Car-body plants and the firms that build their welding lines need a floor-mounted six-axis robot arm that arrives with its spot welding gun, hoses and cables fitted. People can't hold such guns at the pace of a line, and fitting out bare arms on site costs days.

The arm works three shifts at 5 to 40 °C, among spatter, dust and dripping water. Its controls stand in separate cabinets, so every connection is made at the base. A blocked cooling passage must be noticed before the caps burn. A gun taken off for repair must go back without new teaching.

It must accept tools to ISO 9409-1-125-6-M10 and 16 mm caps to ISO 5821. The plant gives 400 V for the drives, 500 V at 1 kHz for welding, and water at 3 bar difference. ISO 10218-1 applies.

The maker builds 500 a year. It machines, paints and assembles in its own works, and buys from forges, moulders, foundries, sheet-metal and turning shops, toolmakers, electronics assemblers and drive and bearing firms.

| Need | Target |
|---|---|
| Load at the flange, gun included | 166 kg |
| Reach, waist axis to wrist centre | at least 2.4 m |
| Waist | a full turn between its ends |
| Speed, three main axes / three wrist axes | at least 100 / 150 °/s |
| Repeatability | 0.2 mm |
| Caps after refitting the same gun | within 0.3 mm |
| Force at the caps | at least 3.5 kN |
| Weld current | 9 kA, flowing 7 % of the time |
| Mass, complete | at most 1,300 kg |
| Floor plate, M20 screws, connectors included | 950 × 950 mm |
| Mean power of the drives | 5 kW |
| Works cost without cabinets | at most 40,000 dollars |

**Design reasoning**

**What 166 kg asks of six joints**

I number the axes J1 (waist) to J6 (flange). The waist-to-shoulder offset is 312 mm, the lower arm 1,075, and the forearm 1,280 with a rise of 235. With the lower arm at its forward limit of 80°, the wrist centre reaches 312 + 1,059 + 1,301 = 2,672 mm.

The elbow has the hardest static job. With the flange level with J3 it is 1.52 m away, so the load gives 166 × 9.81 × 1.52 = 2.5 kN m. Wrist and forearm, estimated at 55 and 30 kg, add 0.9. That makes 3.4 against a rating of 3.7 and a peak of 9.3.

If the load's centre lies 0.2 m beyond the flange, J4 and J5 hold 166 × 9.81 × 0.425 = 690 N m, against ratings of 1,000 and 980. J6 is rated at 490 N m, which lets the full load sit 0.30 m off its axis.

The waist carries no weight moment. At an estimated 2,700 kg m² stretched out, its 7,800 N m peak reaches 125°/s in about 0.75 s.

**Carrying the shoulder's weight**

Stretched out, load and links together pull about 8.7 kN m on J2. The joint is rated at 6.0. A counterweight on a 0.5 m lever would need 4,400 / (9.81 × 0.5) = 900 kg, which the mass limit rules out. A larger motor and reducer would cost more and draw holding current all day.

I use a nitrogen gas spring that pulls on a crank pin 245 mm from J2. At the forward limit it gives 20 kN on a lever of 222 mm, or 4.4 kN m. The motor is left with roughly 3.5 to 4.5 kN m, depending on where the links' masses end up.

**Keeping motors out of the wrist**

Two 11.2 kg motors at the wrist would add 22.4 × 9.81 × 1.28 = 280 N m to J3, nearly all its margin. So all three wrist motors sit behind the elbow housing. J4 turns the forearm through a hollow reducer. J5 and J6 are driven by two concentric tubes through its bore.

The J6 tube turns at 3,500 rpm. It is wide and thin, 28.6 × 1.6 mm, so that it needs no steady bearing. I estimate that it whirls above 5,500 rpm, still to be tested.

In the wrist, mitre gears turn both drives. Three spur gears carry J6 past the bend to a second mitre pair. Shims set each mitre mesh, because the teeth stay as hardened.

**Speed, ratio and play**

The six motors are limited to 4,500 rpm. The shoulder's ratio of 203.5 at 115°/s needs 3,900 rpm, the highest of the six. Bought cycloidal reducers serve every axis, and their main bearings carry the joints. Only J5 has one more, a thin ball bearing on its far side. Harmonic units would be lighter, but bear less shock from a gun that catches on the work.

At the waist, spur gears precede the reducer. Their 0.25 mm of play at a radius of 130 mm becomes 0.25 / 130 / 35.6 × 2,700 = 0.15 mm at the wrist. That alone takes most of the 0.2 mm, and the reducer's own play comes on top. So each point has to be approached from one side, which keeps the play out; the scatter that remains needs a test.

**A full turn with cables inside**

A fixed stop loses at least the width of its striker: a 70 mm pin at a radius of 285 mm takes 14°. Instead, the pin pushes a swinging lever from one buffer to the other, so the waist passes 180° both ways.

Cables and hoses rise through the hollow waist reducer in a tube of 108 mm bore, and lie in loops in the base. The shortest free length, 960 mm, twists 188° a metre, where the motor cables bear 199. The dress pack twists 141, where its hoses bear 143. Both margins are small.

**Stopping a runaway arm**

J1 to J3 end on steel cups, 50 mm across with 4 mm walls. Shoulder peak torque presses one with 17,000 / 0.245 = 69 kN, or 120 MPa in its wall, which it bears. In a crash it folds at an estimated 165 kN. The elbow's cup is 50 mm long and takes 5.1 kJ over 31 mm. The moving arm brings 1.9, the motor's push 9.3 × 31 / 190 = 1.5 and the sinking forearm's weight 3.8 × 31 / 190 = 0.6, or 4.0 in all. So the cup may fold at as little as 130 kN. One of 30 mm, folding by the same share, would take 2.8 kJ over 17 mm, and fail against 1.9 + 0.8 + 0.3 = 3.0.

Waist and shoulder have cups of 64 mm, which take 6.8 kJ over 41 mm. Once the drives are cut, that leaves 0.4 kJ to spare at the waist, too little to trust on an estimated force; while they push, both fail. At the shoulder, push and weight use up 69 and 18 of the 165 kN, so its 4.6 kJ need 4,600 / 78 = 59 mm. The arm then turns 13° past its stop, for which the balancer lacks 11 mm of stroke. Cup and balancer are to be sized together.

At the waist, longer cups alone don't help. The further the lever swings, the further the pin runs for each millimetre of folding, with the motor behind it. At 60 mm the cup has taken 9.9 kJ, against 6.4 + 3.7 = 10.1, and at 63 mm the pin slips past a lever of any length. Pin, lever, pivot and cups are to be laid out anew. A folded cup is replaced. The folding force needs a test. The wrist has software limits only.

**The gun**

A straight-acting gun needs less actuator force, but puts the actuator in line with the caps, where flanges and fixtures are. I choose a scissor gun. Shut, its actuator works 138 mm from the pivot and the caps 276 mm, so 8.5 kN gives 4.2 kN.

I size the current path for 10 kA at 8 %, which heats like 10 × √0.08 = 2.8 kA. The shunt's 660 mm² then carries 4.3 A/mm². Lever, arm holder and electrode arms are phosphor bronze, for strength. It conducts much worse than copper, so the arms are water-cooled along part of their length.

Parallel water branches would hide one blocked cap behind the others' flow. One series path through flow switch, both caps and transformer shows any blockage. I expect 4.6 l/min at 3 bar, where 4 are needed.

A bracket stays on the wrist. The gun slides over it with 0.4 mm of play, and four pull dowels locate it. The holes are reamed together, so each gun keeps its own bracket.

**Iron, stock sizes and the price**

The cost target decides the structure. The seven large housings are sand-cast ductile iron. At 500 a year patterns pay, welded boxes need too much labour, and metal dies don't return their cost. Aluminium would save mass that the limit doesn't ask for, and is less than half as stiff. The forearm's 9 mm wall carries only about 15 MPa, so stiffness and casting set it.

Casting asks for draft, even walls, and 3 mm of stock on machined faces. Each reducer seat and its threads are cut in one clamping.

Gears are case-hardened 16MnCr5, ground only in their seats. Gun plates come from stock aluminium. J1 and J3 share one motor type, and the three wrist axes another.

**Hoses outside, connectors behind**

The drive shafts take up the 50 mm bore through J4, so the dress pack runs outside in hinged clamps. It can be changed without opening a gear room. The price is tight bending at the ends of travel and twist round J4 and J6: the outer sleeves are wear parts. As pure twist, 210° over 1,030 mm and 205° over 1,080 make 204 and 190° a metre, where the hoses bear 143. How much of it the loops turn into bending must be calculated before any arm ships. If that is too little, J4 and J6 need longer loops or shorter ranges. Sockets and water unions share one rear plate, with a splash guard between water and plugs. Hatches reach the loops and the encoder battery.

**Building and lifting it**

Waist reducer and turret go on the base, then shoulder reducer, lower arm and balancer. Elbow, wrist and gun are built on benches. The wrist is screwed to the forearm from behind. Harnesses follow, then the base's hatches and floor, grease and zeroing with a gauge. Three M20 eye bolts lift the folded arm. Two alone hold 1,720 kg at 45°.

**Verdicts**

- Load: met for holding. With its centre at the flange, J3 needs 3.4 kN m. A gun's mass lies further out. At 0.2 m J3 needs just over 3.7, and the hoses add to that. The motor's 28.6 N m, through the ratio of 185, hold 5.3 kN m for as long as asked. The reducer's rating of 3.7 is for its life while it turns, not for standing still. How long it lasts with a gun on and the arm often stretched out is to be worked out before release.
- Reach: met, 2,670 mm against 2,400. Waist: met, ±180°, but the hoses then twist 141° a metre of the 143 they bear, so their life is to be tested.
- Speed: met, 115°/s at the slowest main axis and 173 at the slowest wrist axis, where 100 and 150 are asked.
- Repeatability: to be tested. Refitted caps: 0.15 mm expected, to be tested.
- Cap force: met, 4.2 kN against 3.5. The actuator's continuous rating allows it for (450 / 1,200)² = 14 % of the time. The caps press for longer than the current flows, so the actuator's heating is to be tested.
- Weld current: sized for 10 kA at 8 %. The bronze parts' temperature is to be tested.
- Blocked cooling: the switch trips at 4 l/min, to be tested.
- Mass: met, about 1,150 kg of the 1,300 by estimate, 8 % over my own budget of 1,070.
- Floor plate: met, about 850 × 800 mm of the 950 × 950, with sockets. That leaves 100 mm for the cell's plugs, which are still to be chosen to fit.
- Tool flange and caps: met, made to their standards: six M10 on 125 mm round an 80 mm recess, and 16 mm caps on a 12 mm taper of 1:10.
- Connections at the base: met, by seven sockets, two water unions and an earth screw. Three shifts at 5 to 40 °C among spatter, dust and water: to be tested.
- Mean power: to be tested. ISO 10218-1: missed as long as the cups at waist and shoulder can't stop the arm at full load and speed; the rest is to be assessed with the cabinets.
- Cost: not costed. The parts list must first be priced against the 40,000 dollars. Iron castings, shared motors, stock sections and unground teeth serve it.

**Weak stops at waist and shoulder**

The model below has neither the new waist stop nor the shoulder's longer cup and balancer. Both stops hold up the release of every arm.

design.py (build123d, millimetres) builds the pieces and their assembly, and ends with product, the parts list, where each made piece names the folder of its shop programs. Part 1 of 5:

FILE: design.py
"""Six-axis spot welding robot for 166 kg, with cable support, dress pack and a scissor-type servo gun.

Each link is drawn in its own frame: x forward, y to the robot's left, z up, with the lower arm upright and the forearm level.
"""

import math
from bisect import bisect
from collections import defaultdict
from contextlib import contextmanager
from dataclasses import dataclass
from functools import cache, partial
from itertools import accumulate

from build123d import *


# ---------------------------------------------------------------- axes
SHOULDER_X, SHOULDER_Z = 312, 680
LOWER_ARM, ELBOW_RISE, FOREARM, WRIST_LENGTH = 1075, 235, 1280, 225
POSE = {"J1": 20, "J2": -55, "J3": 43, "J4": -6, "J5": 100, "J6": 113}
# J3 is counted against the lower arm; with J2 that gives -147 to +150 from the horizontal.
RANGE = {"J1": (-180, 180), "J2": (-60, 80), "J3": (-90, 67), "J4": (-210, 210), "J5": (-120, 120), "J6": (-205, 205)}
SPEED = {"J1": 125, "J2": 115, "J3": 121, "J4": 180, "J5": 173, "J6": 260}
PAYLOAD = 166

# ---------------------------------------------------------------- general sizes
STOCK = 3  # on cast faces that are machined
DRAFT = 1.5
PRINT = 30  # a core's length beyond the casting
LEAD_IN = 0.5
PILOT_PLAY = 0.05  # off the spigot
SLIP = 0.02  # off a shaft in a keyed hub
PRESS = 0.05
TIGHT = 0.012  # m5 or N6 at a bearing ring that turns; a ring that stands sits in a seat of its own size
BACKLASH = 0.05  # modules off each tooth: 0.2 to 0.3 in a mesh, of which the quench and the centres take half at most; behind the reducers it is 0.15 at the flange
SHIM = 0.5  # behind each mitre wheel; chosen at assembly to set its backlash
PRESSURE_ANGLE = 20
PITCH = {3: 0.5, 4: 0.7, 5: 0.8, 6: 1, 8: 1.25, 10: 1.5, 12: 1.75, 16: 2, 20: 2.5, 24: 3}
CLEAR = {3: 3.4, 4: 4.5, 5: 5.5, 6: 6.6, 8: 9, 10: 11, 12: 13.5, 16: 17.5, 20: 22}
HEAD = {3: 5.5, 4: 7, 5: 8.5, 6: 10, 8: 13, 10: 16, 12: 18, 16: 24, 20: 30}  # ISO 4762
SOCKET = {3: 2.5, 4: 3, 5: 4, 6: 5, 8: 6, 10: 8, 12: 10, 16: 14, 20: 17}
KEYS = {12: (4, 1.8), 15: (5, 2.3), 20: (6, 2.8), 24: (8, 3.3), 35: (10, 3.3)}  # DIN 6885: shaft -> width, depth in the hub
X, Y, Z = Vector(1, 0, 0), Vector(0, 1, 0), Vector(0, 0, 1)
UPWARD = (Align.CENTER, Align.CENTER, Align.MIN)
ROOT_HALF = math.sqrt(0.5)


# ================================================================ features
def facing(normal, x=0, y=0, z=0):
    """The plane through (x, y, z) that looks along normal."""
    return Plane((x, y, z), x_dir=Y if abs(normal.X) > 0.9 else X, z_dir=normal)


def polar(radius, angle):
    return radius * math.cos(math.radians(angle)), radius * math.sin(math.radians(angle))


def circle(pcd, count, start=None):
    """A bolt circle; unless told where to start it straddles the x axis."""
    return [polar(pcd / 2, (180 / count if start is None else start) + 360 * k / count) for k in range(count)]


def grid(xs, ys):
    return [(x, y) for x in xs for y in ys]


def outline(corners):
    """A flat face through corners (x, y), or (x, y, radius) where one is rounded."""
    with BuildSketch(mode=Mode.PRIVATE) as sketch:
        Polygon(*[c[:2] for c in corners], align=None)
        for x, y, radius in (c for c in corners if len(c) == 3):
            fillet(sketch.vertices().sort_by_distance((x, y, 0))[0], radius)
    return sketch.sketch.face()


def panel(x0, x1, y0, y1, radius=None):
    return [(x, y, radius) if radius else (x, y) for x, y in ((x0, y0), (x1, y0), (x1, y1), (x0, y1))]


def turn(profile, plane=Plane.XY, mode=Mode.ADD):
    """Revolves corners (r, z) about the plane's normal."""
    side = Plane(plane.origin, x_dir=plane.x_dir, z_dir=-plane.y_dir)
    revolve(side * outline(profile), Axis(plane.origin, plane.z_dir), mode=mode)


def slab(corners, plane, start, end, blend=0, taper=0, mode=Mode.ADD):
    """Extrudes an outline from start to end along the plane's normal; blend rounds the edges of both ends."""
    with BuildPart(mode=Mode.PRIVATE) as block:
        extrude(plane.offset(start) * outline(corners), abs(end - start), dir=plane.z_dir * math.copysign(1, end - start), taper=taper)
        if blend:
            ends = block.faces().filter_by(GeomType.PLANE).filter_by(lambda f: abs(f.normal_at().dot(plane.z_dir)) > 0.999)
            fillet([edge for face in ends for edge in face.edges()], blend)
    add(block.part, mode=mode)


def rounds(d, start, end, plane=Plane.XY, at=((0, 0),), mode=Mode.ADD):
    """Cylinders along the plane's normal."""
    add([Solid.make_cylinder(d / 2, end - start, Plane(plane.from_local_coords((x, y, start)), plane.x_dir, plane.z_dir)) for x, y in at], mode=mode)


@dataclass
class Facing:
    """Takes the stock off a ring (outside and inside diameter) or off a rectangle (x0, x1, y0, y1)."""

    plane: Plane
    size: tuple
    over: float = STOCK

    def tools(self):
        if len(self.size) == 2:
            return [Solid.make_cylinder(self.size[0] / 2, self.over + 1, self.plane)]
        return [Solid.extrude(self.plane * outline(panel(*self.size)), self.plane.z_dir * (self.over + 1))]


@dataclass
class BackFacing:
    """Takes the stock off a ring (outside and inside diameter) under the plane: the back of a flange."""

    plane: Plane
    size: tuple
    width: float = 6

    def tools(self):
        return sunk(self.plane, [(0, 0)], panel(self.size[1] / 2, self.size[0] / 2, -self.width, 0))


@dataclass
class EdgeChamfers:
    """Chamfers on the two edges along x of a face, length by width."""

    plane: Plane
    length: float
    width: float
    size: float

    def tools(self):
        half, across = self.width / 2, Plane(self.plane.location * Plane.YZ.offset(-self.length / 2 - 1).location)
        corners = [(half - self.size - 1, 1), (half + 1, 1), (half + 1, -self.size - 1)]
        return [Solid.extrude(across * outline([(s * y, z) for y, z in corners]), across.z_dir * (self.length + 2)) for s in (1, -1)]


def sunk(plane, at, profile):
    tool = Solid.revolve(Face(Wire.make_polygon([(r, 0, z) for r, z in profile])), 360, Axis.Z)
    return [tool.moved(plane.location * Pos(x, y)) for x, y in at]


@dataclass
class Seat:
    """An H7 bore with a lead-in, opened out from a cored hole (0: from the solid)."""

    plane: Plane
    d: float
    depth: float
    cored: float = 0
    through: bool = False

    def tools(self):
        r, floor = self.d / 2, -self.depth - self.through
        return sunk(self.plane, [(0, 0)], [(0, floor), (r, floor), (r, -LEAD_IN), (r + 2 * LEAD_IN, LEAD_IN), (0, LEAD_IN)])


@dataclass
class Holes:
    """Drilled holes. thread: the tapped length (d is then the thread's); flat: a spot face or counterbore; over: cast metal above the plane; fine: a fine pitch."""

    plane: Plane
    at: list
    d: float
    depth: float
    thread: float = 0
    through: bool = False
    flat: bool = False
    reamed: bool = False
    over: float = 0
    fine: float = 0

    @property
    def drill(self):
        return round(self.d - (self.fine or PITCH[self.d]) + 0.01, 1) if self.thread else self.d

    @property
    def point(self):
        return 0 if self.flat else self.drill / 2 * math.tan(math.radians(31))

    def tools(self):
        r, core, top = self.d / 2, self.drill / 2, self.over + 0.2
        if self.through or self.flat:
            floor = -self.depth - self.through
            return sunk(self.plane, self.at, [(0, floor), (r, floor), (r, top), (0, top)])
        step = [(core, -self.thread), (r, -self.thread)] if self.thread else []
        return sunk(self.plane, self.at, [(0, -self.depth - self.point), (core, -self.depth), *step, (r, top), (0, top)])

    def places(self, above=0):
        return [self.plane.location * Pos(x, y, above) for x, y in self.at]


def tapped(plane, at, size, engaged):
    """Blind threads for screws that go in so far."""
    thread = math.ceil(engaged + 1.5 * PITCH[size])
    return Holes(plane, at, size, thread + math.ceil(2 * PITCH[size]), thread)


def tapped_through(plane, at, size, depth):
    return Holes(plane, at, size, depth, depth, through=True)


def cleared(plane, at, size, depth):
    return Holes(plane, at, CLEAR[size], depth, through=True)


def zero_holes(axis, plane, angle, *spots):
    """Radial holes at (radius, height) for the zeroing gauge. An axis has two on one link and one on the other; the gauge's pins enter all three only at its zero."""
    out = Plane(plane.location * Rot(0, 0, angle)).x_dir
    return {f"zero hole {axis} {k + 1}": Holes(Plane(plane.origin + out * r + plane.z_dir * z, plane.z_dir, out), [(0, 0)], 6, 8, reamed=True, over=STOCK) for k, (r, z) in enumerate(spots)}


@dataclass
class Keyseat:
    """A round-ended slot along z, on the +x side of a shaft of diameter d."""

    d: float
    start: float
    length: float
    width: float = 5
    depth: float = 3

    @property
    def plane(self):
        return Plane((self.d / 2, 0, self.start + self.length / 2), x_dir=Z, z_dir=X)

    def tools(self):
        with BuildSketch(mode=Mode.PRIVATE) as slot:
            SlotOverall(self.length, self.width)
        return [Solid.extrude(self.plane.offset(-self.depth) * slot.sketch.face(), X * (self.depth + 0.2))]


def machine(*cuts):
    if cuts:
        add([tool for cut in cuts for tool in cut.tools()], mode=Mode.SUBTRACT, clean=False)


@dataclass
class Turned:
    """A turned shape from z = start: outside and inside are steps (diameter, up to z). Edges are chamfered, but not those of small drilled bores."""

    start: float
    outside: list
    inside: list = ()
    fits: tuple = ()  # diameters that are finished to a fit
    thread: tuple = None  # diameter, pitch, from z, to z; its relief lies under from
    neck: tuple = None  # diameter, from z, to z of a groove in which a hob runs out

    @property
    def end(self):
        return self.outside[-1][-1]

    def contour(self, steps, side):
        """Corners (r, z) with z rising; a step (d at its start, d at its end, up to z) is a cone."""
        corners, z0 = [], self.start
        for k, (*d, z1) in enumerate(steps):
            r0, r1 = d[0] / 2, d[-1] / 2
            edged = len(d) == 1 and (side > 0 or d[0] > 14 or d[0] > 10 and d[0] in self.fits)
            first = edged and (k == 0 or side * (r0 - steps[k - 1][-2] / 2) > LEAD_IN + 0.1)
            last = edged and (k == len(steps) - 1 or side * (r1 - steps[k + 1][0] / 2) > LEAD_IN + 0.1)
            corners += [(r0 - side * LEAD_IN, z0), (r0, z0 + LEAD_IN)] if first else [(r0, z0)]
            corners += [(r1, z1 - LEAD_IN), (r1 - side * LEAD_IN, z1)] if last else [(r1, z1)]
            z0 = z1
        return [c for k, c in enumerate(corners) if k == 0 or math.dist(c, corners[k - 1]) > 1e-6]

    @property
    def relief(self):
        """Diameter, from z, to z of the thread's run-out groove."""
        d, pitch, z0, _ = self.thread
        return d - 1.6 * pitch, z0 - 3.15, z0

    def build(self):
        outer = self.contour(self.outside, 1)
        inner = self.contour(self.inside, -1) if self.inside else [(0, self.start), (0, outer[-1][1])]
        turn(outer + inner[::-1])
        if self.thread:
            d, z0, z1 = self.relief
            turn(panel(d / 2, self.thread[0] / 2 + 1, z0, z1), mode=Mode.SUBTRACT)
        if self.neck:
            d, z0, z1 = self.neck
            turn(panel(d / 2, d, z0, z1), mode=Mode.SUBTRACT)


def flank(module, teeth, backlash=BACKLASH):
    """One side of an involute tooth gap: (radius, half angle) at the root, where the involute starts, halfway, and past the tip."""
    pitch_r = module * teeth / 2
    base_r, root_r, top_r = pitch_r * math.cos(math.radians(PRESSURE_ANGLE)), pitch_r - 1.25 * module, pitch_r + 1.15 * module

    def involute(r):
        angle = math.acos(min(1, base_r / r))
        return math.tan(angle) - angle

    low = max(base_r, root_r + 0.3 * module)
    return [(r, math.pi / 2 / teeth + backlash / teeth + involute(r) - involute(pitch_r)) for r in (root_r, low, (low + top_r) / 2, top_r)]


def tooth_gap(left, right):
    return Wire([Edge.make_line(left[0], left[1]), Edge.make_three_point_arc(*left[1:]), Edge.make_line(left[3], right[3]),
                 Edge.make_three_point_arc(*right[:0:-1]), Edge.make_line(right[1], right[0]), Edge.make_line(right[0], left[0])])


@dataclass
class Spur:
    """Spur teeth from z = start to end, one of them on the +x axis."""

    module: float
    teeth: int
    start: float
    end: float

    @property
    def tip(self):
        return self.module * (self.teeth + 2)

    def apart(self, other):
        return self.module * (self.teeth + other.teeth) / 2

    def tools(self):
        sides = [[(r * math.cos(a), side * r * math.sin(a), self.start - 0.2) for r, a in flank(self.module, self.teeth)] for side in (-1, 1)]
        gap = Solid.extrude(Face(tooth_gap(*sides)), Z * (self.end - self.start + 0.4))
        return [gap.rotate(Axis.Z, 360 * (k + 0.5) / self.teeth) for k in range(self.teeth)]


@dataclass
class SplineBore:
    """The broached bore that slides on an involute spline."""

    spline: Spur
    start: float
    end: float

    @property
    def flanks(self):
        side, count = flank(self.spline.module, self.spline.teeth, 0)[1:], self.spline.teeth
        return [[polar(r, 360 * (k + 0.5) / count + way * math.degrees(a)) for r, a in side[::way]] for k in range(count) for way in (-1, 1)]

    def tools(self):
        arcs = [Edge.make_three_point_arc(*points) for points in self.flanks]
        lands = [Edge.make_line(a @ 1, b @ 0) for a, b in zip(arcs, arcs[1:] + arcs[:1])]
        return [Solid.extrude(Pos(0, 0, self.start - 1) * Face(Wire(arcs + lands)), Z * (self.end - self.start + 2))]


@dataclass
class Mitre:
    """Straight mitre teeth with the apex at the origin; the wheel lies between z = front and back."""

    module: float
    teeth: int
    front: float
    back: float

    @property
    def cone(self):
        return self.module * self.teeth * ROOT_HALF

    @property
    def blank(self):
        """The tip cone, a narrow land and the back cone, as steps of a turned shape."""
        slope, land = (self.cone + self.module) / (self.cone - self.module), (self.cone + self.module) * ROOT_HALF - 0.3
        heel = self.cone / ROOT_HALF
        return [(2 * self.front * slope, 2 * land, land / slope), (2 * land, 2 * land, heel - land), (2 * land, 2 * (heel - self.back), self.back)]

    def side(self, sign):
        """A flank of the gap that lies on +x, on the back cone."""
        points = [(r * math.cos(a) - self.cone, sign * r * math.sin(a)) for r, a in flank(self.module, self.teeth / ROOT_HALF)]
        return [Vector((self.cone + h) * ROOT_HALF, y, (self.cone - h) * ROOT_HALF) for h, y in points]

    def tools(self):
        gap = Solid.make_loft([tooth_gap(*[[p * size for p in self.side(sign)] for sign in (-1, 1)]) for size in (0.6, 1.08)], ruled=True)
        return [gap.rotate(Axis.Z, 360 * (k + 0.5) / self.teeth) for k in range(self.teeth)]


@dataclass
class Keyway:
    """A broached keyway on the +x side of a bore, DIN 6885."""

    d: float
    start: float
    end: float

    def tools(self):
        width, depth = KEYS[self.d]
        return [Solid.make_box(self.d / 2 + depth, width, self.end - self.start + 2, Plane((0, -width / 2, self.start - 1)))]


@dataclass
class Strip:
    """A strip bent at right angles. Its middle line runs through path (x, z); it is width wide about y."""

    path: list
    width: float
    holes: list  # (x, y, z, diameter), on the middle line
    thickness: float = 6.35
    radius: float = 9
    y: float = 0

    def build(self):
        with BuildSketch(mode=Mode.PRIVATE) as section:
            with BuildLine():
                FilletPolyline(*self.path, radius=self.radius + self.thickness / 2)
            trace(line_width=self.thickness)
        extrude(Plane.XZ.offset(-self.y) * section.sketch, self.width / 2, both=True)
        for x, y, z, d in self.holes:
            rounds(d, -self.thickness, self.thickness, facing(self.normal(x, z), x, y, z), mode=Mode.SUBTRACT)

    def leg(self, x, z):
        return next(k for k, (a, b) in enumerate(zip(self.path, self.path[1:])) if math.dist(a, (x, z)) + math.dist(b, (x, z)) - math.dist(a, b) < 1e-6)

    def normal(self, x, z):
        return X if abs(self.path[self.leg(x, z)][0] - x) < 1e-6 else Z


def section(x, y0, y1, z0, z1, n, mid, slope):
    """A full oval across x, widest at height mid; both halves lean in from there by the draft."""
    y, half, edges = (y0 + y1) / 2, (y1 - y0) / 2, []
    for high in (z1 - mid, z0 - mid):
        lean = min(slope * abs(high), 0.6 * half)
        turns = [k * math.pi / 400 for k in range(401)]
        rise = [abs(math.sin(t)) ** (2 / n) if 0 < k < 400 else 0 for k, t in enumerate(turns)]
        fine = [Vector(x, y + (half - lean * r) * math.copysign(abs(math.cos(t)) ** (2 / n), math.cos(t)), mid + high * r) for t, r in zip(turns, rise)]
        run = [0, *accumulate((b - a).length for a, b in zip(fine, fine[1:]))]
        spots = [(bisect(run, run[-1] * k / 12) - 1, run[-1] * k / 12) for k in range(1, 12)]
        points = [fine[0], *(fine[i] + (fine[i + 1] - fine[i]) * ((s - run[i]) / (run[i + 1] - run[i])) for i, s in spots), fine[-1]]
        ways = [Vector(0, -lean, way * high).normalized() * (run[-1] / 12) for way in (1, -1)]
        edges.append(Edge.make_spline(points, ways, parameters=list(range(13)), scale=False))
    return Wire(edges)


def beam(rows, mid, ends, count=34):
    """A smooth solid along x through rows (x, y0, y1, z0, z1, fullness), closed at both ends by a barrel about z of the given radii."""
    def barrel(row, depth):
        x, y0, y1, z0, z1, n = row
        y = (y0 + y1) / 2
        shares = [(f, 1 - 0.6 * (1 - f) ** 4) for f in (0.12, 0.2, 0.3, 0.4, 0.5, 0.6, 0.7, 0.8, 0.87, 0.93, 0.97, 0.99, 1)]
        return [(x + depth * (1 - math.sqrt(1 - f * f)), y + (y0 - y) * f, y + (y1 - y) * f, mid + (z0 - mid) * g, mid + (z1 - mid) * g, n) for f, g in shares]

    rows = barrel(rows[0], ends[0]) + rows[1:-1] + barrel(rows[-1], -ends[1])[::-1]
    steps = [math.hypot(b[0] - a[0], max(abs(v - u) for u, v in zip(a[1:5], b[1:5]))) for a, b in zip(rows, rows[1:])]
    rates = [[(v - u) / h for u, v in zip(a, b)] for a, b, h in zip(rows, rows[1:], steps)]
    slopes = [rates[0], *([2 * p * q / (p + q) if p * q > 0 else 0 for p, q in zip(a, b)] for a, b in zip(rates, rates[1:])), rates[-1]]
    even = []
    for i in range(count):
        s, k = i * sum(steps) / (count - 1), 0
        while k < len(steps) - 1 and s > steps[k]:
            s, k = s - steps[k], k + 1
        t, h = s / steps[k], steps[k]
        even.append([(1 + 2 * t) * (1 - t) ** 2 * a + t * (1 - t) ** 2 * h * p + t * t * (3 - 2 * t) * b + t * t * (t - 1) * h * q
                     for a, b, p, q in zip(rows[k], rows[k + 1], slopes[k], slopes[k + 1])])
    return Solid.make_loft([section(*row, mid, math.tan(math.radians(2 * DRAFT))) for row in even])


def casting(outside, room, cuts):
    """A casting less its cored rooms and its machining."""
    with BuildPart() as part:
        add(outside)
        for core in room.solids():
            add(core, mode=Mode.SUBTRACT, clean=False)
        machine(*cuts.values())
    return part.part


def turned_piece(shape, *cuts):
    with BuildPart() as part:
        shape.build()
        machine(*cuts)
    return part.part


def plate_piece(corners, thickness, *cuts):
    with BuildPart() as part:
        slab(corners, Plane.XY, 0, thickness)
        machine(*cuts)
    return part.part


# ================================================================ standard parts
def make_screw(size, length):
    with BuildPart() as screw:
        r, head = size / 2, HEAD[size] / 2
        turn([(0, -length), (r - 0.6, -length), (r, 0.6 - length), (r, 0), (head, 0), (head, 0.9 * size), (head - 0.09 * size, size), (0, size)])
        slab(circle(SOCKET[size] / math.cos(math.pi / 6), 6), Plane.XY, 0.45 * size, size, mode=Mode.SUBTRACT)
    return screw.part


def make_plug(size, length):
    with BuildPart() as plug:
        turn([(0, -length), (size / 2 - 0.6, -length), (size / 2, 0.6 - length), (size / 2, 0), (0, 0)])
        slab(circle(size / 2 / math.cos(math.pi / 6), 6), Plane.XY, -0.4 * size, 0, mode=Mode.SUBTRACT)
    return plug.part


def make_dowel(d, length, thread=0):
    """With a thread in its upper end, it can be pulled."""
    with BuildPart() as pin:
        Cylinder(d / 2, length, align=UPWARD)
        chamfer(pin.edges().filter_by(GeomType.CIRCLE), d / 10)
        if thread:
            rounds(thread, length - d, length, mode=Mode.SUBTRACT)
    return pin.part


def make_ring(bore, outside, width):
    """A washer, spacer, seal, bearing ring, sleeve or coil spring, standing on z = 0."""
    with BuildPart() as ring:
        turn(panel(bore / 2, outside / 2, 0, width))
    return ring.part


def make_o_ring(bore, cord):
    with BuildPart() as ring:
        Torus((bore + cord) / 2, cord / 2)
    return ring.part


def make_bush(bore, outside, length, flange, lip):
    """A flanged plain bush; the flange stands on z = 0."""
    with BuildPart() as bush:
        turn([(bore / 2, -length), (outside / 2, -length), (outside / 2, 0), (flange / 2, 0), (flange / 2, lip), (bore / 2, lip)])
    return bush.part


def make_key(length):
    with BuildPart() as key:
        with BuildSketch():
            SlotOverall(length, 5)
        extrude(amount=5)
    return key.part


def make_locknut(d, outside, face, width):
    """DIN 981."""
    with BuildPart() as nut:
        turn([(d / 2, 0), (face / 2, 0), (outside / 2, width / 3), (outside / 2, width), (d / 2, width)])
        with PolarLocations(outside / 2, 4):
            Box(4, outside / 8, width, align=UPWARD, mode=Mode.SUBTRACT)
    return nut.part


def make_eye_bolt():
    """DIN 580 M20."""
    with BuildPart() as bolt:
        turn([(0, -30), (10, -30), (10, 0), (20, 0), (20, 7), (10, 15), (0, 15)])
        with Locations((0, 0, 36.5)):
            Torus(28, 8, rotation=(90, 0, 0))
    return bolt.part


def make_nipple():
    """DIN 71412 A, M8."""
    with BuildPart() as nipple:
        turn([(0, -5.5), (4, -5.5), (4, 3), (2.2, 5), (3.25, 7), (2, 10), (0, 10)])
        slab(circle(10.4, 6), Plane.XY, 0, 3)
    return nipple.part


FITTING_HEIGHT, FITTING_STUD, HOSE_GRIP = 24, 7, 15
FITTINGS = {10: (10, 17, 6), 14: (16, 23, 8)}  # hose: thread, body, bore


def hose_socket(hose, mouth):
    """The hose goes in between the collet and a support sleeve."""
    sleeve = FITTINGS[hose][2] / 2 + 0.7
    turn([(sleeve, -HOSE_GRIP), (hose / 2, -HOSE_GRIP), (hose / 2, 0), (sleeve, 0)], mouth, Mode.SUBTRACT)


def make_fitting(hose):
    """A push-in hose fitting with a sealing ring under its hexagon."""
    thread, body, bore = FITTINGS[hose]
    with BuildPart() as fitting:
        rounds(thread, -FITTING_STUD, 0)
        rounds(body - 2, 0, FITTING_HEIGHT)
        slab(circle(body / math.cos(math.pi / 6), 6, 0), Plane.XY, 2.5, 9)
        rounds(body - 0.5, 9, FITTING_HEIGHT - 3)
        rounds(bore, -FITTING_STUD, FITTING_HEIGHT, mode=Mode.SUBTRACT)
        hose_socket(hose, facing(Z, z=FITTING_HEIGHT))
    return fitting.part


ELBOW_NOZZLE = facing(X, 32, 0, 34)


def make_hose_elbow(hose):
    """The same, turned through a right angle."""
    thread, body, bore = FITTINGS[hose]
    back = -ELBOW_NOZZLE.origin.X - body / 2
    with BuildPart() as elbow:
        rounds(thread, -FITTING_STUD, 0)
        slab(circle(body / math.cos(math.pi / 6), 6, 0), Plane.XY, 0, 8)
        rounds(body - 6, 8, ELBOW_NOZZLE.origin.Z)
        turn([(0, back), (body / 2, back, 2), (body / 2, 0), (0, 0)], ELBOW_NOZZLE)
        rounds(bore - 1, -FITTING_STUD, ELBOW_NOZZLE.origin.Z, mode=Mode.SUBTRACT)
        rounds(bore, back + 5, 0, ELBOW_NOZZLE, mode=Mode.SUBTRACT)
        hose_socket(hose, ELBOW_NOZZLE)
    return elbow.part


BEARINGS = {6001: (12, 28, 8), 6002: (15, 32, 9), 6003: (17, 35, 10), 6004: (20, 42, 12), 6005: (25, 47, 12), 6801: (12, 21, 5), 6814: (70, 90, 10), 6903: (17, 30, 7), 6908: (40, 62, 12)}
CLEARANCE = defaultdict(lambda: "C3", {6903: "C4"})  # a tight ring takes 0.009 of it; between two shafts both rings are tight


def make_bearing_ring(number, start, end):
    """The part of a deep-groove bearing between two shares of its section; each part runs in a groove of the next."""
    bore, outside, width = BEARINGS[number]

    def race(share, play):
        r, groove = (bore + share * (outside - bore)) / 2 + play, (outside - bore) / 10
        return [(r, 0), (r, 0.3 * width - play), (r + groove, 0.3 * width - play), (r + groove, 0.7 * width + play), (r, 0.7 * width + play), (r, width)]

    with BuildPart() as ring:
        turn((race(end, 0) if end < 1 else [(outside / 2, 0), (outside / 2, width)]) + (race(start, 0.04)[::-1] if start else [(bore / 2, width), (bore / 2, 0)]))
    return ring.part


def make_shim(bore, outside, keyed):
    with BuildPart() as ring:
        rounds(outside, 0, SHIM)
        rounds(bore + 0.1, 0, SHIM, mode=Mode.SUBTRACT)
        if keyed:
            machine(Keyway(bore, 0, SHIM))
    return ring.part


CLAMP_SCREWS, CLAMP_FOOT, CLAMP_WIDTH, CLAMP_POST, CLAMP_WALL = grid((-26, 26), (0,)), 8, 36, 21, 7


def make_clamp(bore):
    """A hinged polyamide clamp with a rubber liner; the bundle runs along x."""
    height, outside = CLAMP_POST + bore / 2, CLAMP_WALL + bore / 2
    with BuildPart() as clamp:
        slab(panel(-35, 35, -13, 13, 6), Plane.XY, 0, CLAMP_FOOT)
        slab(panel(-16, 16, -11, 11), Plane.XY, CLAMP_FOOT, CLAMP_POST + 3)
        turn([(0, -CLAMP_WIDTH / 2), (outside, -CLAMP_WIDTH / 2, 3), (outside, CLAMP_WIDTH / 2, 3), (0, CLAMP_WIDTH / 2)], facing(X, z=height))
        rounds(bore, -CLAMP_WIDTH, CLAMP_WIDTH, facing(X, z=height), mode=Mode.SUBTRACT)
        rounds(CLEAR[6], 0, CLAMP_FOOT, at=CLAMP_SCREWS, mode=Mode.SUBTRACT)
    return clamp.part


# ================================================================ servo motors (flange face at z = 0, shaft along +z
@dataclass
class Motor:
    label: str
    name: str
    flange: float
    thick: float
    pilot: float
    pcd: float
    screw: int
    shaft: float
    reach: float
    rotor: tuple  # diameter, length
    ends: tuple  # rear ends of stator, brake and encoder
    kg: tuple  # stator, rotor, brake, encoder
    shoulder: float = 8

    @property
    def holes(self):
        return circle(self.pcd, 4)

    @property
    def bearings(self):
        return -17, 12 - self.ends[0]

    @property
    def power_socket(self):
        return self.flange / 2 + 16, 18, 25 - self.ends[0]

    @property
    def encoder_socket(self):
        return 56, -20, 5 - self.ends[2]


MAIN_MOTOR = Motor("Main motor", "AC servo motor 4.5 kW 400 V 28.6 N m, 4500 rpm at most, with 24 V brake 45 N m and absolute encoder",
                   180, 18, 114.3, 200, 12, 35, 79, (100, 120), (190, 245, 285), (14.5, 7.5, 4.2, 0.8))
SHOULDER_MOTOR = Motor("Shoulder motor", "AC servo motor 5.5 kW 400 V 35 N m, 4500 rpm at most, with 24 V brake 55 N m and absolute encoder",
                       180, 18, 114.3, 200, 12, 35, 79, (100, 150), (220, 280, 320), (17.5, 9.2, 4.6, 0.8))
WRIST_MOTOR = Motor("Wrist motor", "AC servo motor 2.2 kW 400 V 10.5 N m, 4500 rpm at most, with 24 V brake 16 N m and absolute encoder",
                    130, 12, 110, 145, 8, 24, 55, (70, 90), (150, 195, 232), (6.2, 2.8, 1.6, 0.6))
MOTOR_BEARING = 18  # width


def make_motor_bearing(motor):
    with BuildPart() as bearing:
        turn(panel(motor.shaft / 2 + 3.03, motor.shaft, -MOTOR_BEARING / 2, MOTOR_BEARING / 2))
    return bearing.part


def make_stator(motor):
    length, half = motor.ends[0], motor.flange / 2
    with BuildPart() as stator:
        slab(panel(-half, half, -half, half, half / 6), Plane.XY, -motor.thick, 0)
        slab([(x, y, 12) for x, y in circle((motor.flange - 6) / math.cos(math.pi / 8), 8)], Plane.XY, -length, -motor.thick)
        rounds(motor.pilot - PILOT_PLAY, 0, 4)
        x, y, z = motor.power_socket
        slab(panel(half - 6, x + 14, y - 14, y + 14, 4), Plane.XY, z + 14, z + 44)
        rounds(23, z, z + 14, at=[(x, y)])
        rounds(motor.rotor[0] + 2, -36.1 - motor.rotor[1], -35.9, mode=Mode.SUBTRACT)
        rounds(motor.shaft + 6.06, -length, 4, mode=Mode.SUBTRACT)
        for z in motor.bearings:
            rounds(2 * motor.shaft + 0.06, z - MOTOR_BEARING / 2 - 0.04, z + MOTOR_BEARING / 2 + 0.04, mode=Mode.SUBTRACT)
        rounds(CLEAR[motor.screw], -motor.thick, 0, at=motor.holes, mode=Mode.SUBTRACT)
    return stator.part


def make_rotor(motor):
    width, depth = KEYS[motor.shaft]
    with BuildPart() as rotor:
        Turned(-motor.ends[1] - 15, [(12, -motor.ends[1] + 5), (motor.shaft + 6, -36 - motor.rotor[1]), (motor.rotor[0], -36),
                                     (motor.shaft + 6, motor.shoulder), (motor.shaft - SLIP, motor.reach)]).build()
        slab(panel(0, motor.shaft / 2 + depth - 0.3, SLIP - width / 2, width / 2 - SLIP), Plane.XY, motor.shoulder + 8, motor.reach - 3)
        rounds(motor.screw, motor.reach - 30, motor.reach, mode=Mode.SUBTRACT)
    return rotor.part


def make_brake(motor):
    with BuildPart() as brake:
        r = motor.flange / 2 - 8
        turn([(motor.shaft / 2 + 3.5, -motor.ends[1]), (r, -motor.ends[1], 8), (r, -motor.ends[0]), (motor.shaft / 2 + 3.5, -motor.ends[0])])
    return brake.part


def make_encoder(motor):
    front, rear = -motor.ends[1], -motor.ends[2]
    with BuildPart() as encoder:
        turn([(0, rear), (45, rear, 8), (47, front), (7, front), (7, front - 17), (0, front - 17)])
        x, y, z = motor.encoder_socket
        slab(panel(34, x + 9, y - 9, y + 9, 3), Plane.XY, z + 10, z + 28)
        rounds(12, z, z + 10, at=[(x, y)])
    return encoder.part


# ================================================================ cycloidal reducers (output face at z = 0, body toward -z
@dataclass
class Reducer:
    name: str
    ratio: float
    outside: float
    pcd: float
    count: int
    screw: int
    flange: tuple  # its front and rear face behind the output face
    spigots: tuple  # diameter in front of and behind the flange
    length: float
    nose: tuple  # diameter and thickness of the output flange
    output: list  # its holes
    output_screw: int
    register: float  # the spigot on the output face
    bore: float
    kg: tuple  # case, carrier with discs and cranks
    hollow: float = 0  # the bore in the output face
    sunk: float = 0  # through-bolt type: the depth of the counterbores
    front_pilot: bool = False
    input_seats: tuple = ()  # for the sun shaft's bearings: diameter, from z, to z

    @property
    def holes(self):
        return circle(self.pcd, self.count)

    @property
    def thick(self):
        return self.flange[1] - self.flange[0]

    @property
    def race(self):
        """The main bearings: bore, outside, width, and the z on which each stands."""
        outside, width = min(self.spigots) - 13, round(self.length / 7)
        return max(outside - 2 * width, round(2 * math.hypot(*self.output[0]) + HEAD[self.output_screw] + 2) * bool(self.sunk)), outside, width, (-self.nose[1] - 10 - width, 6 - self.length)

    @property
    def o_ring(self):
        """Bore and z of the 2 mm O-ring in the pilot."""
        return (self.spigots[0] - 3.2, 7 - self.flange[0]) if self.front_pilot else (self.spigots[1] - 3.2, -7 - self.flange[1])


REGISTER, HOLLOW_DEPTH = 5, 20  # height of the spigots on the output faces, and depth of the bores in them
SLEEVE_RACE = (8, 20)  # the bearing of a hollow sun gear, from the carrier's rear face
REDUCERS = {
    "J1": Reducer("hollow cycloidal reducer RV-320C, ratio 35.6", 35.6, 470, 435, 16, 16, (45, 80), (400, 400), 120, (360, 16), circle(305, 24), 16, 250, 152, (18, 55), hollow=140),
    "J2": Reducer("cycloidal reducer RV-700N, ratio 203.5", 203.5, 395, 371, 24, 12, (24, 55), (345, 345), 160, (330, 14), circle(255, 18), 16, 200, 53, (13, 80)),
    "J3": Reducer("cycloidal reducer RV-380N, ratio 185", 185, 295, 272, 24, 10, (20, 50), (246, 240), 125, (240, 12), circle(170, 16), 16, 120, 53, (8.8, 27.5)),
    "J4": Reducer("hollow cycloidal reducer RV-120C, ratio 36.75", 36.75, 252, 235, 16, 8, (28, 50), (214, 210), 78, (216, 18), circle(192, 12), 10, 140, 73, (4.3, 14), hollow=75),
    "J5": Reducer("cycloidal reducer RV-100N, ratio 81, with input shaft on ball bearings", 81, 189, 174, 16, 8, (32, 52), (156, 144), 76, (120, 14),
                  [polar(50, side + 24 * k) for side in (90, 270) for k in range(-2, 3)], 10, 74, 40, (3.3, 5.7), hollow=40, sunk=10, front_pilot=True, input_seats=((47, -9, 3),)),
    "J6": Reducer("cycloidal reducer RV-42N, ratio 81, with input shaft on ball bearings", 81, 159, 146, 16, 6, (32, 52), (132, 128), 67, (120, 15), circle(100, 12), 8, 60, 27, (2.1, 3.6),
                  input_seats=((35, -65, -55), (28, -31, -20))),
}


def make_reducer_case(unit):
    _, outside, width, (front, rear) = unit.race
    r, (a, b), (f0, f1) = outside / 2, [(d - PILOT_PLAY) / 2 for d in unit.spigots], unit.flange
    top, bottom, pilot_end = -unit.nose[1] - 2, 3 - unit.length, -f1 - 11
    with BuildPart() as case:
        turn([(r, top), (a, top), (a, -f0), (unit.outside / 2, -f0, 1), (unit.outside / 2, -f1, 1), (b, -f1), (b, pilot_end), (b - 4, pilot_end - 0.5), (b - 4, bottom),
              (r, bottom), (r, rear + width), (r - 4, rear + width), (r - 4, front), (r, front)])
        bore, z = unit.o_ring
        turn(panel(bore / 2, bore / 2 + 3, z - 1.4, z + 1.4), mode=Mode.SUBTRACT)
        rounds(CLEAR[unit.screw], -f1, -f0, at=unit.holes, mode=Mode.SUBTRACT)
    return case.part


def make_reducer_carrier(unit):
    bore, _, width, (front, rear) = unit.race
    r, (nose, thick) = bore / 2, unit.nose
    with BuildPart() as carrier:
        spigot = (unit.register - PILOT_PLAY) / 2
        turn([(0, REGISTER), (spigot - 1, REGISTER), (spigot, REGISTER - 1), (spigot, 0), (nose / 2, 0), (nose / 2, -thick), (r + 3, -thick), (r + 3, front + width + 0.03),
              (r - 0.03, front + width + 0.03), (r - 0.03, rear - 0.03), (r + 3, rear - 0.03), (r + 3, -unit.length), (0, -unit.length)])
        rounds(unit.bore, -unit.length, -HOLLOW_DEPTH, mode=Mode.SUBTRACT)
        if unit.hollow:
            rounds(unit.hollow, -HOLLOW_DEPTH, REGISTER, mode=Mode.SUBTRACT)
        for seat in unit.input_seats:
            rounds(*seat, mode=Mode.SUBTRACT)
        if unit.hollow and not unit.input_seats:
            rounds(unit.bore + 12.1, SLEEVE_RACE[0] - 0.04 - unit.length, SLEEVE_RACE[1] + 0.04 - unit.length, mode=Mode.SUBTRACT)
        if unit.sunk:
            rounds(CLEAR[unit.output_screw], -unit.length, 0, at=unit.output, mode=Mode.SUBTRACT)
            rounds(HEAD[unit.output_screw] + 1.5, -unit.length, unit.sunk - unit.length, at=unit.output, mode=Mode.SUBTRACT)
        else:
            rounds(unit.output_screw, -1.8 * unit.output_screw, 0, at=unit.output, mode=Mode.SUBTRACT)
    return carrier.part


INPUT_GEAR_END = 97  # from the motor's flange


def make_input_gear():
    """The sun gear that comes with a solid reducer, bored for the motor."""
    with BuildPart() as gear:
        Turned(MAIN_MOTOR.shoulder, [(50, INPUT_GEAR_END)], [(MAIN_MOTOR.shaft, MAIN_MOTOR.reach + 1), (CLEAR[12], INPUT_GEAR_END)]).build()
        machine(Keyway(MAIN_MOTOR.shaft, MAIN_MOTOR.shoulder, MAIN_MOTOR.reach - 1))
    return gear.part


SLEEVES = {"J1": (190, 22, 126, 146, circle(168, 6), 8), "J4": (92, 32, 50, 60, circle(72, 6), 6)}  # flange, its height behind the carrier, bore, spigot, holes, thread
# DIN 3760 shaft seals (shaft, outside, width) shut every way from the grease rooms of elbow and wrist into the dry forearm
SEALS = {"J4 sleeve": (60, REDUCERS["J4"].hollow, 8), "J4 gear": (70, 85, 8), "J5 drive": (45, 62, 7), "J6 gear": (22, 32, 7), "J6 mitre": (20, 30, 7)}


def make_input_sleeve(axis):
    """The hollow sun gear of J1 and J4; its flange face is z = 0 and looks along +z."""
    unit, (flange, height, bore, spigot, holes, screw) = REDUCERS[axis], SLEEVES[axis]
    with BuildPart() as sleeve:
        Turned(-height - 48, [(unit.bore - 0.08, -height - SLEEVE_RACE[1]), (unit.bore + 12, -height - SLEEVE_RACE[0]), (unit.bore - 0.08, 0.1 - height),
                              (flange, 0), (spigot - PILOT_PLAY, 4)], [(bore, 4)]).build()
        if axis == "J4":
            land, end = SEALS["J4 sleeve"][0] / 2, -height - 70
            turn([(bore / 2, end), (land - 1, end), (land, end + 3), (land, -height - 47), (bore / 2, -height - 47)])
        rounds(screw, -18, 0, at=holes, mode=Mode.SUBTRACT)
    return sleeve.part


# The sun shafts of J5 and J6, from the apex of the mitre wheel: the bearing behind the wheel locates it both ways, and the far one floats
SUN_BEARINGS = {"J5": {6005: 45, 6801: 124.5}, "J6": {6003: 41, 6001: 76}}
SUN_STUBS = {"J5": (20, 8), "J6": (12, 5)}  # diameter, thread
SUN_THREAD = 19
SUN_SHAFTS = {"J5": Turned(24.5, [(20 - SLIP, 45.2), (25, 57), (30, 122), (14.5, 124.5), (12, 129.5)]),
              "J6": Turned(15.5, [(12 - SLIP, 41.2), (17, 51), (22, 53), (24, 72), (16.5, 76), (12, 84)])}


def make_input_shaft(axis):
    shape, (stub, screw) = SUN_SHAFTS[axis], SUN_STUBS[axis]
    width, depth = KEYS[stub]
    with BuildPart() as shaft:
        shape.build()
        slab(panel(0, stub / 2 + depth - 0.3, -width / 2, width / 2), Plane.XY, shape.start + 1, shape.outside[0][1] - 1.2)
        rounds(screw, shape.start, shape.start + SUN_THREAD, mode=Mode.SUBTRACT)
    return shaft.part


def side(corners, y0, y1, blend=0, mode=Mode.ADD):
    """Extrudes a side view (x, z) from y0 to y1."""
    slab(corners, Plane.XZ, -y1, -y0, blend, mode=mode)


def boss(d, plane, depth):
    """A drafted round boss whose top stands the stock above the plane."""
    turn([(0, STOCK), (d / 2, STOCK), (d / 2 + (depth + STOCK) * math.tan(math.radians(2 * DRAFT)), -depth), (0, -depth)], plane)


def motor_seat(name, plane, motor, cored):
    return {f"{name} pilot": Seat(plane, motor.pilot, 6, cored), f"{name} threads": tapped(plane, motor.holes, motor.screw, {12: 17, 8: 13}[motor.screw])}


def reducer_seat(name, plane, unit, engaged):
    return {f"{name} pilot": Seat(plane, unit.spigots[1], 18, unit.spigots[1] - 2 * STOCK, through=True), f"{name} threads": tapped(plane, unit.holes, unit.screw, engaged)}


# Hard stops: a little past each end of a range, a striker meets a steel cup that is backed by a cast dog
# A cup bears the motors' peak torque (69 kN at most) unharmed. In a crash it folds at about 165 kN, and is then renewed: the long one takes 6.8 kJ in 41 mm, the short one 5.1 kJ in 31.
# Stretched out, with the rated load and at full speed, the robot carries 6.4 kJ about J1, 4.6 about J2 and 1.9 about J3. Dogs and strikers stay under 250 MPa.
OVERRUN, STRIKER, DOG_LENGTH, DOG_THICK, DOG_DECK = 2, 60, 70, 45, 45
BUFFER, BUFFER_WALL, BUFFER_FLOOR, BUFFER_RISE = 50, 4, 6, 26
LONG_BUFFER, SHORT_BUFFER = [Turned(0, [(BUFFER, length)], [(CLEAR[8], BUFFER_FLOOR), (BUFFER - 2 * BUFFER_WALL, length)]) for length in (64, 50)]
DOG_TOP = BUFFER_RISE + BUFFER / 2


def make_stop_buffer():
    return turned_piece(LONG_BUFFER)


def make_elbow_stop_buffer():
    return turned_piece(SHORT_BUFFER)


def buffer_seats(plane, radius, angles, buffer, striker=STRIKER):
    """The faces of the two dogs; angles are the striker's directions at the ends of its swing."""
    return [Plane(plane.location * Rot(0, 0, angle) * facing(Y * -s, radius, s * (striker / 2 + buffer.end), BUFFER_RISE).location) for angle, s in zip(angles, (-1, 1))]


def buffer_threads(seats):
    return {f"buffer thread {k + 1}": tapped(seat, [(0, 0)], 8, 14) for k, seat in enumerate(seats)}


def stop_lugs(plane, barrel, radius, angles, buffer):
    """Two decks on a barrel's rim, each with its dog."""
    face, inner, outer = STRIKER / 2 + buffer.end, radius - DOG_LENGTH / 2, radius + DOG_LENGTH / 2
    deck = [(barrel - 20, 0), (outer + 4, face - 15, 20), (outer + 4, face + DOG_THICK + 5, 10), polar(barrel - 20, 68)]
    for angle, s in zip(angles, (-1, 1)):
        frame = Plane(plane.location * Rot(0, 0, angle))
        slab([(x, s * y, *r) for x, y, *r in deck], frame, -DOG_DECK, -1)
        slab(panel(inner, outer, s * face, s * (face + DOG_THICK), 4), frame, -1, DOG_TOP)


# ================================================================ base
BASE_TOP, BASE_SKIRT, BASE_DECK = 235, 5, 38
FOOT, FOOT_THICK = (130, 340, 140, 400), 30
FOOT_RIBS = (((135, 158), 0, 198, 26), ((148, 145), 90, 248, 26), ((130, 148), 51, 305, 44))  # start, direction, length, width
RIB_TOP = (24, 160)  # length, height
ANCHORS = [(sx * x, sy * y) for x, y in ((292, 252), (212, 352)) for sx, sy in grid((1, -1), (1, -1))]  # for M20
BOX_REAR, BOX_HALF, BOX_ROOF, BOX_OPENING, PLATE_Z = -475, 176, 195, 152, 100  # connector box
PLATE_FACE = facing(-X, BOX_REAR, 0, PLATE_Z)
PLATE_SCREWS = grid((-163, 163), (-70, 0, 70))
WINDOW, HATCH, HATCH_SCREWS = panel(-80, 80, -45, 45, 25), panel(-92, 92, -57, 57, 10), grid((-83, 83), (-48, 48))
HATCH_FACES = {"front": facing(X, 256, 0, 102), "left": facing(Y, BOX_REAR + 100, BOX_HALF, 105), "right": facing(-Y, BOX_REAR + 100, -BOX_HALF, 105)}  # those at the sides
# J1's stop pin pushes a lever from one buffer to the other, which lets the axis pass 180 degrees both ways
J1_STOP_R, STOP_PIN_D, STOP_SWING, STOP_STUD_D = 285, 70, 26, 36
STOP_LEVER, STOP_LEVER_BAR, STOP_JOURNAL = (-32, 192), 50.8, 40
STOP_FACE, STOP_SEAT = facing(Z, -440, 0, 223), 45
STOP_DECK = [(BOX_REAR, 70, 20), (-426, 166, 12), (-352, 202, 12), (-322, 140, 30)]  # its left half
J1_BUFFERS = buffer_seats(STOP_FACE, 125, (-STOP_SWING, STOP_SWING), LONG_BUFFER, STOP_LEVER_BAR)
DOG_FACES = [Plane(seat.origin - seat.z_dir * DOG_THICK / 2 + Z * BUFFER / 2, seat.x_dir, Z) for seat in J1_BUFFERS]
BASE_FACE = facing(Z, z=BASE_TOP)
FLOOR, FLOOR_THICK, FLOOR_FACE, FLOOR_SCREWS = 462, 3.04, facing(-Z, z=11), circle(446, 4)  # the cable loops slide on it, in grease
EARTH_FACES = {label: facing(Z, -318, s * 305, FOOT_THICK) for label, s in (("cell", -1), ("plate", 1))}  # for the bonding straps
BASE_CUTS = {
    **{f"foot {k + 1}": Facing(facing(-Z), (*sorted((sx * (FOOT[0] - 3), sx * (FOOT[1] + 3))), *sorted((sy * (FOOT[2] - 3), sy * (FOOT[3] + 3)))))
       for k, (sx, sy) in enumerate(grid((1, -1), (1, -1)))},
    **{f"earth thread {label}": tapped(plane, [(0, 0)], 8, 11) for label, plane in EARTH_FACES.items()},
    "fixture holes": Holes(BASE_FACE, circle(266, 4, 0), 6.6, BASE_DECK, through=True, over=STOCK),
    "locating holes": Holes(facing(Z, z=FOOT_THICK), grid((-310, 310), (-212, 212)), 8, FOOT_THICK + STOCK, through=True),
    "top face": Facing(BASE_FACE, (386, 240)),
    "J1 register": Seat(BASE_FACE, REDUCERS["J1"].register, REGISTER + 2, REDUCERS["J1"].register - 2 * STOCK),
    "J1 spot faces": Holes(facing(-Z, z=BASE_TOP - BASE_DECK), REDUCERS["J1"].output, 27, 2, flat=True),
    "J1 screw holes": cleared(BASE_FACE, REDUCERS["J1"].output, 16, BASE_DECK),
    "plate threads": tapped(PLATE_FACE, PLATE_SCREWS, 6, 9),
    "floor threads": tapped(FLOOR_FACE, FLOOR_SCREWS, 5, 8),
    "anchor spot faces": Holes(facing(Z, z=FOOT_THICK), ANCHORS, 44, 2, flat=True),
    "anchor holes": cleared(facing(-Z), ANCHORS, 20, FOOT_THICK),
    "stud face": Facing(STOP_FACE, (72, 0)),
    "stud seat": Seat(STOP_FACE, STOP_STUD_D, STOP_SEAT, through=True),
    **{f"dog face {k + 1}": Facing(plane, (90, 0)) for k, plane in enumerate(DOG_FACES)},
    **buffer_threads(J1_BUFFERS),
    **{f"hatch threads {label}": tapped(plane, HATCH_SCREWS, 6, 9) for label, plane in HATCH_FACES.items()},
    **zero_holes("J1", Plane.XY, 270, (246, 70), (191, 220)),
}


@cache
def base_outside():
    with BuildPart() as foot:
        slab(panel(*FOOT, 18), Plane.XY, BASE_SKIRT, FOOT_THICK, taper=2 * DRAFT)
        slab([(x, -y, r) for x, y, r in panel(*FOOT, 18)][::-1], facing(-Z), -BASE_SKIRT, STOCK, taper=2 * DRAFT)
        for (x, y), angle, length, width in FOOT_RIBS:
            rib = Plane((x, y, 0), x_dir=(*polar(1, angle), 0), z_dir=Z)
            loft([rib.offset(FOOT_THICK - 2) * outline(panel(0, length, -width / 2, width / 2, 7)), rib.offset(RIB_TOP[1]) * outline(panel(0, RIB_TOP[0], -8, 8, 7))], ruled=True)
    pair = [foot.part, foot.part.mirror(Plane.XZ)]
    with BuildPart() as base:
        turn([(0, BASE_SKIRT), (268, BASE_SKIRT), (266, 34, 4), (250, 40, 8), (236, 150, 40), (192, 200, 20), (190, BASE_TOP + STOCK), (0, BASE_TOP + STOCK)])
        add([one.rotate(Axis.Z, angle) for one in pair for angle in (0, 180)])
        slab([(-BOX_HALF, BASE_SKIRT), (BOX_HALF, BASE_SKIRT), (BOX_HALF, BOX_ROOF, 20), (-BOX_HALF, BOX_ROOF, 20)], Plane.YZ, BOX_REAR, -234)
        slab([(2 - BOX_HALF, BASE_SKIRT), (BOX_HALF - 2, BASE_SKIRT), (BOX_HALF - 7, BOX_ROOF, 20), (7 - BOX_HALF, BOX_ROOF, 20)], Plane.YZ, -234, -90)
        slab(STOP_DECK + [(x, -y, r) for x, y, r in STOP_DECK[::-1]], facing(Z, z=STOP_FACE.origin.Z), -STOP_SEAT - 4, -STOCK)
        boss(64, STOP_FACE, STOCK)
        for plane in DOG_FACES:
            slab(panel(-DOG_LENGTH / 2, DOG_LENGTH / 2, -DOG_THICK / 2, DOG_THICK / 2, 4), plane, BOX_ROOF - plane.origin.Z, STOCK)
        slab(panel(-96, 96, -70, 61, 12), HATCH_FACES["front"], -60, 0)
    return base.part

@cache
def base_room():
    with BuildPart() as room:
        ledge, deck, bore = FLOOR_FACE.origin.Z, BASE_TOP - BASE_DECK, REDUCERS["J1"].register / 2 - STOCK
        turn([(0, -PRINT), (232, -PRINT), (236, BASE_SKIRT), (235, ledge), (214, ledge), (214, ledge + 18, 6), (231, ledge + 36, 10), (221, 145, 30),
              (174, deck, 10), (bore, deck), (bore, BASE_TOP + STOCK), (bore - 2, BASE_TOP + PRINT), (0, BASE_TOP + PRINT)])
        slab(panel(-BOX_OPENING, BOX_OPENING, 22, 178, 12), Plane.YZ, BOX_REAR - PRINT, -80)
        for plane in HATCH_FACES.values():
            slab(WINDOW, plane, -80, PRINT)
    return room.part


def make_base():
    return casting(base_outside(), base_room(), BASE_CUTS)


PLATE_THICK = 4.76
# On the connector plate, from one side to the other: water, weld current, drives and signals
HOUSINGS = {"10B": (93, 83, 65), "16B": (113, 103, 86)}  # EN 175301-801 bulkhead housings, 43 wide: length, screws, window
SOCKETS = {"weld": ("16B", 2, (-78, 20)), "gun power": ("M23", 6, (-26, -5)), "gun signals": ("M23", 9, (-26, 45)), "arm power": ("16B", 32, (26, 20)),
           "arm signals": ("M23", 17, (74, 45)), "shoulder signals": ("M23", 12, (74, -5)), "shoulder power": ("10B", 18, (122, 20))}  # housing, contacts, place
SOCKET_WIDTH, SOCKET_WINDOW, ROUND_WINDOW = 43, 35, 20
BULKHEAD, BULKHEAD_Y, BULKHEAD_ZS = 22, -132, (-24, 24)
BULKHEADS = grid((BULKHEAD_Y,), BULKHEAD_ZS)
TRAY_SCREWS = grid((-66, 24, 114), (44,))
TRAY_TOP, TRAY_Y, TRAY_CLAMP_X = 35, 24, BOX_REAR + 215
TRAY_CLAMPS = {"dress pack": -52, "arm harness": 8, "shoulder harness": 58}
# The tray is the earth bar: a screw each for the weld supply and the drives, and one through plate and tray for the strap to the base. The coat is masked there and under the sockets.
TRAY_EARTHS, PLATE_EARTH = {label: (TRAY_CLAMP_X - 32, y) for label, y in (("weld", -84), ("shoulder power", 92))}, (69, 44)
BOARD_SIZE, BOARD_HOLES, BOARD_AT, STANDOFF = (60, 50), grid((-25, 25), (-20, 20)), (BOX_REAR + 125, 112), 8
BATTERY_AT, BATTERY_SCREWS = (BOX_REAR + 52, 120), grid((-33, 33), (0,))  # both just behind the left hatch
TRAY_MIDDLE = TRAY_TOP - Strip.thickness / 2
TRAY = Strip([(BOX_REAR + Strip.thickness / 2, 66), (BOX_REAR + Strip.thickness / 2, TRAY_MIDDLE), (TRAY_CLAMP_X + 42, TRAY_MIDDLE)], 240, [], y=TRAY_Y)
GUARD_THICK = 1.9
SPLASH_GUARD = Strip([(-18, GUARD_THICK / 2), (26, GUARD_THICK / 2), (26, 60)], 130, [(0, y, GUARD_THICK / 2, BULKHEAD + 0.5) for y in BULKHEAD_ZS], GUARD_THICK, 2.5)
TRAY_FACE = facing(Z, z=TRAY_TOP)
TRAY_CUTS = {
    "clamp threads": tapped_through(TRAY_FACE, [(TRAY_CLAMP_X + x, y) for x, _ in CLAMP_SCREWS for y in TRAY_CLAMPS.values()], 6, Strip.thickness),
    "board threads": tapped_through(TRAY_FACE, [(BOARD_AT[0] + x, BOARD_AT[1] + y) for x, y in BOARD_HOLES], 3, Strip.thickness),
    "battery threads": tapped_through(TRAY_FACE, [(BATTERY_AT[0] + x, BATTERY_AT[1] + y) for x, y in BATTERY_SCREWS], 3, Strip.thickness),
    "earth threads": tapped_through(TRAY_FACE, list(TRAY_EARTHS.values()), 8, Strip.thickness),
    "plate threads": tapped_through(PLATE_FACE, TRAY_SCREWS, 6, Strip.thickness),
    "strap thread": tapped_through(PLATE_FACE, [PLATE_EARTH], 8, Strip.thickness),
}


def socket_screws(housing):
    """Their size and places."""
    return (3, grid((-10, 10), (-10, 10))) if housing == "M23" else (4, grid((-16, 16), (-HOUSINGS[housing][1] / 2, HOUSINGS[housing][1] / 2)))


PLATE_CUTS = {label: tapped_through(facing(Z, y, -z, PLATE_THICK), socket_screws(housing)[1], socket_screws(housing)[0], PLATE_THICK) for label, (housing, _, (y, z)) in SOCKETS.items()}


def make_connector_plate():
    with BuildPart() as plate:
        slab(panel(3 - BOX_HALF, BOX_HALF - 3, -90, 90, 16), Plane.XY, 0, PLATE_THICK)
        for housing, _, (y, z) in SOCKETS.values():
            with Locations((y, -z)):
                if housing == "M23":
                    Cylinder(ROUND_WINDOW / 2, PLATE_THICK, align=UPWARD, mode=Mode.SUBTRACT)
                else:
                    Box(SOCKET_WINDOW, HOUSINGS[housing][2], PLATE_THICK, align=UPWARD, mode=Mode.SUBTRACT)
        rounds(CLEAR[6], 0, PLATE_THICK, at=PLATE_SCREWS + TRAY_SCREWS, mode=Mode.SUBTRACT)
        rounds(CLEAR[8], 0, PLATE_THICK, at=[PLATE_EARTH], mode=Mode.SUBTRACT)
        rounds(BULKHEAD + 0.5, 0, PLATE_THICK, at=BULKHEADS, mode=Mode.SUBTRACT)
        machine(*PLATE_CUTS.values())
    return plate.part


def make_cable_tray():
    with BuildPart() as tray:
        TRAY.build()
        machine(*TRAY_CUTS.values())
    return tray.part


def make_splash_guard():
    with BuildPart() as guard:
        SPLASH_GUARD.build()
    return guard.part


HATCH_THICK = 3.04


def make_hatch():
    return plate_piece(HATCH, HATCH_THICK, cleared(facing(Z, z=HATCH_THICK), HATCH_SCREWS, 6, HATCH_THICK))


def make_base_floor():
    with BuildPart() as floor:
        rounds(FLOOR, 0, FLOOR_THICK)
        rounds(CLEAR[5], 0, FLOOR_THICK, at=FLOOR_SCREWS, mode=Mode.SUBTRACT)
        rounds(6, 0, FLOOR_THICK, at=circle(410, 4, 0), mode=Mode.SUBTRACT)  # drains
    return floor.part


SOCKET_BACK, SOCKET_FLANGE = 12, 4
CONTACTS = {2: (8, grid((0,), (-16, 16))), 18: (2.5, grid((-7, 0, 7), range(-20, 21, 8))), 32: (2.5, grid((-9, -3, 3, 9), range(-28, 29, 8))),
            6: (2, circle(11, 6)), 9: (1, circle(12, 8) + [(0, 0)]), 12: (1, circle(12, 9) + circle(4, 3)), 17: (1, circle(13, 11) + circle(6.5, 5) + [(0, 0)])}  # diameter, places
CONTACT_AMPS = {2: 100, 18: 16, 32: 16, 6: 20, 9: 8, 12: 8, 17: 8}
